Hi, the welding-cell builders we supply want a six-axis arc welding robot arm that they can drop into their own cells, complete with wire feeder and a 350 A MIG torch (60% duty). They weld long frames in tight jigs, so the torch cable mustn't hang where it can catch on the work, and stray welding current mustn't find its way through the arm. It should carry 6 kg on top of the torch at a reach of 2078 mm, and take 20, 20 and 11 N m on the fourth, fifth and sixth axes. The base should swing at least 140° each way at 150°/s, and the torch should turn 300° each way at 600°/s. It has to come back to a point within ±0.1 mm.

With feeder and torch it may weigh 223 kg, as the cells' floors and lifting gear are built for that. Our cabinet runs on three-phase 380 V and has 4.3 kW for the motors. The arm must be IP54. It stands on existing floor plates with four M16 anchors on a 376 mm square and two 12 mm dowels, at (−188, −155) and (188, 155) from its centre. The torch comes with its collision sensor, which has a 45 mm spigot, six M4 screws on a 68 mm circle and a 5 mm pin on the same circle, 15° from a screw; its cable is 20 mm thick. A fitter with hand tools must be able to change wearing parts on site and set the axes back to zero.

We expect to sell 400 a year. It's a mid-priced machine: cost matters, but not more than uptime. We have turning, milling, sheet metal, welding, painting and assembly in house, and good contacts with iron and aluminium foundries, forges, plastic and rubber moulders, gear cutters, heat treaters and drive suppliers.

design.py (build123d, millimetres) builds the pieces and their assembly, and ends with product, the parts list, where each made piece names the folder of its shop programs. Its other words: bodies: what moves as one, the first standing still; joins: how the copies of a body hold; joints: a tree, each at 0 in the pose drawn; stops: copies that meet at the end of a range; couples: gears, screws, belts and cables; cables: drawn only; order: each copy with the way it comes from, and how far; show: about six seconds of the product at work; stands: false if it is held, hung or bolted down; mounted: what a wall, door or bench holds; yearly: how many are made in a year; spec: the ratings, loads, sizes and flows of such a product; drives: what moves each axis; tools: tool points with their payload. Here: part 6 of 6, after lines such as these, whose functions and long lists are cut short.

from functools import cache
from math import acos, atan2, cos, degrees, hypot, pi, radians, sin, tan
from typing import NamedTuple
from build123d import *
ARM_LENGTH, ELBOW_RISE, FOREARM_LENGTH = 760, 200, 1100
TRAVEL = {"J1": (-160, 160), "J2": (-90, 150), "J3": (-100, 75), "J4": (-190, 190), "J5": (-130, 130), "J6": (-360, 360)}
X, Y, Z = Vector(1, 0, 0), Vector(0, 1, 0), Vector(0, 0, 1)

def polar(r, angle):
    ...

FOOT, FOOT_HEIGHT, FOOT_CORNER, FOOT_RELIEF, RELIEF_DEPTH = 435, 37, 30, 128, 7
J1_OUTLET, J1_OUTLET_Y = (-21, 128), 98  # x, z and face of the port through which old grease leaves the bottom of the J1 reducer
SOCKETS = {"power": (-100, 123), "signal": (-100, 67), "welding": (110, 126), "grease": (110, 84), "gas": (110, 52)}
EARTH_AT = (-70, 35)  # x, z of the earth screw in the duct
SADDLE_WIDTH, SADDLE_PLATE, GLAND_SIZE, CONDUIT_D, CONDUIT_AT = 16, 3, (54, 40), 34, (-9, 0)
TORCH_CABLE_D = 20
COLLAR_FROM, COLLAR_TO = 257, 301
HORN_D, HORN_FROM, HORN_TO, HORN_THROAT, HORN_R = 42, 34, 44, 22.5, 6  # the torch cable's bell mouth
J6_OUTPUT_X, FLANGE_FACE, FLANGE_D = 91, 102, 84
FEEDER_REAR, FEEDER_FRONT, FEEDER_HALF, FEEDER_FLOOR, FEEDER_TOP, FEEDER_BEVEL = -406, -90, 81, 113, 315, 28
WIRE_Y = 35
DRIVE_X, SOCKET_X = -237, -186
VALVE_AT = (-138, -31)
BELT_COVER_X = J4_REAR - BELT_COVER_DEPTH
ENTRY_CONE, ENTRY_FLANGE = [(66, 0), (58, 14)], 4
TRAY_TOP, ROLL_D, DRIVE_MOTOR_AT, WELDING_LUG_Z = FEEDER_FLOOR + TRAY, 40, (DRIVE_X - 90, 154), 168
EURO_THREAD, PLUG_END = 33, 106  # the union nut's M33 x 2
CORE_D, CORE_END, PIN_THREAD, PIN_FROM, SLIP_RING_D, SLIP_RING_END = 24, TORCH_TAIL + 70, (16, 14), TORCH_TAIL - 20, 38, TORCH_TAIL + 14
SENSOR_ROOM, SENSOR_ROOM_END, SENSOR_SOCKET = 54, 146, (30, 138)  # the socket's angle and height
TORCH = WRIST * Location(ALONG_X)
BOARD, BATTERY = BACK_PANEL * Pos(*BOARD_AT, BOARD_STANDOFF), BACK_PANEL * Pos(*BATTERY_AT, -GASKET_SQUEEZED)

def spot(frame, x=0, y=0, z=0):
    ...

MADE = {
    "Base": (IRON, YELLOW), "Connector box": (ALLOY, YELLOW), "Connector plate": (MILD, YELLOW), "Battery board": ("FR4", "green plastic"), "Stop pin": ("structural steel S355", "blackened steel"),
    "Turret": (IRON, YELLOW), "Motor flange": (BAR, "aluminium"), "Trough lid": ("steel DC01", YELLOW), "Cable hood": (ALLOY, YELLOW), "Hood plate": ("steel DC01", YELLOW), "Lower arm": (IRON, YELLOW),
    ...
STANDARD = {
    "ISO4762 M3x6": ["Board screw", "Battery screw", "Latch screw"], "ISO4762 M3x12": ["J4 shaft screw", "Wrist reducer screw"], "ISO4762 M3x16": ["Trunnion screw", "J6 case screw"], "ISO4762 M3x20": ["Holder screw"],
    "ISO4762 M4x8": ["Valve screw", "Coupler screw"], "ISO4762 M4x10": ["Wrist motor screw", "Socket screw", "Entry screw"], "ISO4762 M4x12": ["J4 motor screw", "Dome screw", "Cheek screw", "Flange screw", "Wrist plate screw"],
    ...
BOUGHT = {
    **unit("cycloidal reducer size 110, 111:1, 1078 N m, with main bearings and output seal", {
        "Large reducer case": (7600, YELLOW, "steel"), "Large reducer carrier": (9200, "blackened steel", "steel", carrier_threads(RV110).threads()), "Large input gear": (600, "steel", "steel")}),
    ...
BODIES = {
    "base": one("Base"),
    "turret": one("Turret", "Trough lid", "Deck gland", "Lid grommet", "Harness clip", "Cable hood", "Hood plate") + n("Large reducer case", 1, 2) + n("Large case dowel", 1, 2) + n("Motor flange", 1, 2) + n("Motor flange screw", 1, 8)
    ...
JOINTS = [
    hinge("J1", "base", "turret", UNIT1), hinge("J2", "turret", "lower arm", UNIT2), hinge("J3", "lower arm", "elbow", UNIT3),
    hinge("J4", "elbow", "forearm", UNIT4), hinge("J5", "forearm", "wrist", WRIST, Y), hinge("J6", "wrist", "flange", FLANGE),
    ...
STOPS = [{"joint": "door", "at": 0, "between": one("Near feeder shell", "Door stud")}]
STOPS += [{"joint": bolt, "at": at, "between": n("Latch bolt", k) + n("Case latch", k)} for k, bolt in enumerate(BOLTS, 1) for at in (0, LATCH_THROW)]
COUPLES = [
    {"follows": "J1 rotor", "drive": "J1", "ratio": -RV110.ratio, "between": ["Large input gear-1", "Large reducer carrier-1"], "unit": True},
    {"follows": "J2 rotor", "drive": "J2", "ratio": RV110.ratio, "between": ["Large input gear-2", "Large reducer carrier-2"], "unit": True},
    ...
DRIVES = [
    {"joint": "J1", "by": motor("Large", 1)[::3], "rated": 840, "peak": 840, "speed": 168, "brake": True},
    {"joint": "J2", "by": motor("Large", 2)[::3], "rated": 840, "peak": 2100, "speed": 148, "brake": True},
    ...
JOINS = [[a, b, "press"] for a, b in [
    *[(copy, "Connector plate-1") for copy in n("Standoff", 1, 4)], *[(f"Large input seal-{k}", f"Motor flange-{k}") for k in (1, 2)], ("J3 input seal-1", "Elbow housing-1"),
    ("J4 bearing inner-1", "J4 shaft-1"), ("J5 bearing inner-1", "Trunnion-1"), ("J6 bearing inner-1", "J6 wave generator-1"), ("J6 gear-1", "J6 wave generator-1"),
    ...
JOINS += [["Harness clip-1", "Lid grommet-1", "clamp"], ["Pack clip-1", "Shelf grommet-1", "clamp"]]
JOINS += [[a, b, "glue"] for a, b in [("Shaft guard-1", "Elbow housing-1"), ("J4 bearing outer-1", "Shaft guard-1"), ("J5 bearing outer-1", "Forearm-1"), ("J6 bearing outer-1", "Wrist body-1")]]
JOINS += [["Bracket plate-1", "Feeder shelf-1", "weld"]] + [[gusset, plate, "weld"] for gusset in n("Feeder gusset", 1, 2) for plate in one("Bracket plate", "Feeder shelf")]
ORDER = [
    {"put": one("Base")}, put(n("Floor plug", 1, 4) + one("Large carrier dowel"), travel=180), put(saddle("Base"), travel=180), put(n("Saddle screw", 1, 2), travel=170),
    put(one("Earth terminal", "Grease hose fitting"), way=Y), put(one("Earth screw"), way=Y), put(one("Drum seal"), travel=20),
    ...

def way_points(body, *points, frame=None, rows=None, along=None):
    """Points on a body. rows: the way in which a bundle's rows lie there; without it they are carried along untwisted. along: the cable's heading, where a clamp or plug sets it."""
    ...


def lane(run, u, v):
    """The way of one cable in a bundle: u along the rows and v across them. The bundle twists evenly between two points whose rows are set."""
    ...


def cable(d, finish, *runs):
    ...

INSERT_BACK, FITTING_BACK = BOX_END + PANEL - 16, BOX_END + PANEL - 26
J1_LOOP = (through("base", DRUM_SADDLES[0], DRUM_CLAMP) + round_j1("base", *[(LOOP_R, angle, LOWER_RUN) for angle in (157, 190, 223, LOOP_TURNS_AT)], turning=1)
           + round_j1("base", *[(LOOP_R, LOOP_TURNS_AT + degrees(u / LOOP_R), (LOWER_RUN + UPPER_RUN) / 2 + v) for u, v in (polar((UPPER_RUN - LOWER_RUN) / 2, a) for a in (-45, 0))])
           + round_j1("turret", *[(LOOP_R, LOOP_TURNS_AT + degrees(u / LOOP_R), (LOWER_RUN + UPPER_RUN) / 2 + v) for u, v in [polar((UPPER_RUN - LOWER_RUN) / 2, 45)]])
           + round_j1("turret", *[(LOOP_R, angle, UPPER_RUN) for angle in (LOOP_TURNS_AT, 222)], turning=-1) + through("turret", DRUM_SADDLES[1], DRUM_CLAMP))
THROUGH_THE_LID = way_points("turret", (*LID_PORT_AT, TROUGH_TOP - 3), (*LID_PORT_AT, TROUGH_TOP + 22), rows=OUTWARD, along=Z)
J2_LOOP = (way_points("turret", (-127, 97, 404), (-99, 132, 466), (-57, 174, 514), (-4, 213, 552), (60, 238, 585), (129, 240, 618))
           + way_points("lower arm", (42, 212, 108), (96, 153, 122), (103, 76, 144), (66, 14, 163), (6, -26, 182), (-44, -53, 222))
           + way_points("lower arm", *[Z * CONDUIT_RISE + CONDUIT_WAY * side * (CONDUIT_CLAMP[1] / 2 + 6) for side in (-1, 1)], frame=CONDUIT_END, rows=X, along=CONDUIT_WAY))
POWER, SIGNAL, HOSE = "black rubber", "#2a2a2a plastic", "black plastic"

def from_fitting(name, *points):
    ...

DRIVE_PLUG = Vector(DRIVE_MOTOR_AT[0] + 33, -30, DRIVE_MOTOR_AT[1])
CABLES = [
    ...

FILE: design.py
    # The J1 loop lies in a rotary energy chain, which carries the upper run; only its two side bands are drawn
    *[cable(4, "grey plastic", lane(J1_LOOP, u, 0)[1:-1]) for u in (-29, 29)],
    cable(CONDUIT_D, HOSE, lane(THROUGH_THE_LID + J2_LOOP, *CONDUIT_AT)),
    # Old grease from the bottom of the J1 reducer to the connector plate
    cable(8, "white plastic", from_fitting("grease", (126, 246, 88), (112, 200, 96), (72, 200, 105), (44, 244, 116), (4, 272, 134), (-59, 257, 138), (-81, 204, 134), (-54, 170, 131), (-29, 150, 129)),
          way_points("base", (J1_OUTLET[0], J1_OUTLET_Y + 20, J1_OUTLET[1]), along=-Y)),
    # From the wire drive's plug to the valve's coil, and to the torch socket for the sensor
    cable(4, "grey plastic", way_points("elbow", DRIVE_PLUG - Y * 7, along=X), way_points("elbow", (-220, -38, 164)), way_points("elbow", (VALVE_AT[0] - 14, VALVE_AT[1], TRAY_TOP + 52), along=X)),
    cable(4, "grey plastic", way_points("elbow", DRIVE_PLUG + Y * 7, along=X), way_points("elbow", (-230, -14, 176), (-192, -4, ELBOW_RISE)), way_points("elbow", (SOCKET_X + 6, WIRE_Y - 16, ELBOW_RISE), along=Y)),
    cable(8, HOSE, way_points("elbow", (FEEDER_FRONT, VALVE_AT[1], TRAY_TOP + 16), along=X), way_points("elbow", (-60, -18, 144), (-46, 8, 172), (-26, 18, ELBOW_RISE - 8))),
    # Cells to board, with 100 to spare for the cover; board to signal socket; and the earth wire
    *[cable(1.5, finish, way_points("base", (-30, v, 7), (-40 + v, 2 * v, 24), (-16, 8 + v, 44), (30, 20 + v, 48), (46 + v, 40, 46), (20, 56 + v, 42), (-20, 58 + v, 36), frame=BATTERY), way_points("base", (-31 + v / 4, -3, 7.6), frame=BOARD))
      for v, finish in ((-4, "red plastic"), (4, "black plastic"))],
    cable(5, "grey plastic", way_points("base", (5, -13, 7.6), (-10, -17, 27), frame=BOARD), way_points("base", (-30, 280, 98), (-56, 286, 82), (SOCKETS["signal"][0] + 34, INSERT_BACK, SOCKETS["signal"][1] + 8))),
    cable(3.5, "#8db600 plastic", way_points("base", (SOCKETS["power"][0] - 34, INSERT_BACK, SOCKETS["power"][1]), (-128, 270, 120), (-126, 222, 112), (-126, 204, 84), (-126, 228, 58), (-116, 268, 44), (-70, 290, 36),
                                             (-26, 280, 35), (-30, 252, 35), (EARTH_AT[0] + 6, FOOT / 2 + 6, EARTH_AT[1]))),
    # Torch cable: wire liner, welding conductor, gas and the sensor's pair. It is locked in the feeder and in the torch, so the wire's stick-out does not change.
    # J5's change of length is taken up by the bow between the cheeks, at R 60 or more; the swivel keeps J4 and J6 from twisting it
    cable(TORCH_CABLE_D, POWER, way_points("elbow", (SOCKET_X + PLUG_END, WIRE_Y, ELBOW_RISE), (BELT_COVER_X - ENTRY_CONE[1][1], 0, ELBOW_RISE), along=X),
          way_points("forearm", (COLLAR_TO, 0, 0), (520, 0, 5), along=X), way_points("forearm", (660, 0, -10), (770, 0, -30), (840, 0, -38), (905, 0, -18), (949, 0, 23), (989, 0, 55), (1039, 0, 64), (1084, 0, 40)),
          way_points("wrist", (HORN_FROM, 0, 0), along=X), way_points("swivel", Z * PIN_FROM, along=Z)),
    # From the torch's slip ring, round its sleeve, to the socket in the sensor
    cable(2.5, "grey plastic", way_points("flange", *[(*polar(r, SENSOR_SOCKET[0] - back), z) for r, back, z in ((SLIP_RING_D / 2, 110, SLIP_RING_END - 4), (23.5, 85, SLIP_RING_END), (22, 55, 133), (21.5, 25, 137), (SENSOR_ROOM / 2 + 3, -3, SENSOR_SOCKET[1]))])),
]


def move(angles, seconds, wire=None):
    joints = dict(zip(TRAVEL, angles))
    return {"move": joints, "seconds": seconds} if wire is None else {"move": {**joints, "wire feed": wire}, "seconds": seconds, "steady": True}


SEAM = [(-71.8, 23.3, -13.7, -14.3, -3.4, 23.1), (-80.7, 19.7, -10.3, -9.4, -4.4, 11.9), (-90, 18.5, -9.1, -4, -4.8, 0), (-99.3, 19.7, -10.3, 1.4, -4.4, -11.9), (-108.2, 23.3, -13.7, 6.3, -3.4, -23.1)]
SHOW = [move((-72, 23, -24, -13, 7, 21), 0.9), move(SEAM[0], 0.4), *[move(angles, 0.5, 360 * k) for k, angles in enumerate(SEAM[1:], 1)],
        move((-108, 23, -24, 5, 7, -21), 0.3), move((-162, 45, -18, 45, -25, -120), 0.9), move((0, 0, 0, 0, 0, 0), 1.7)]

product = {
    "name": "Six-axis arc welding robot, 6 kg, 2078 mm",
    "yearly": 400,
    "pieces": {
        **{name: {"folder": name.lower().replace(" ", "_"), "material": material, "finish": finish} for name, (material, finish) in MADE.items()},
        **{name: {"bought": bought} for bought, names in STANDARD.items() for name in names},
        **BOUGHT,
    },
    "bodies": BODIES,
    "joins": JOINS,
    "joints": JOINTS,
    "stops": STOPS,
    "couples": COUPLES,
    "drives": DRIVES,
    "tools": [{"on": "Tool flange-1", "at": spot(TORCH, z=FLANGE_FACE), "payload_kg": 6}],
    "cables": CABLES,
    "order": ORDER,
    "show": SHOW,
    "stands": False,
    "mounted": ["Base-1"],  # by four M16 anchors and two dowels, which belong to the floor
    "spec": {"grams": 223000, "volts": 380, "watts": 4300, "ip": 54, "loads": [{"joint": joint, "newton_metres": load} for joint, load in (("J4", 20), ("J5", 20), ("J6", 11))]},
}
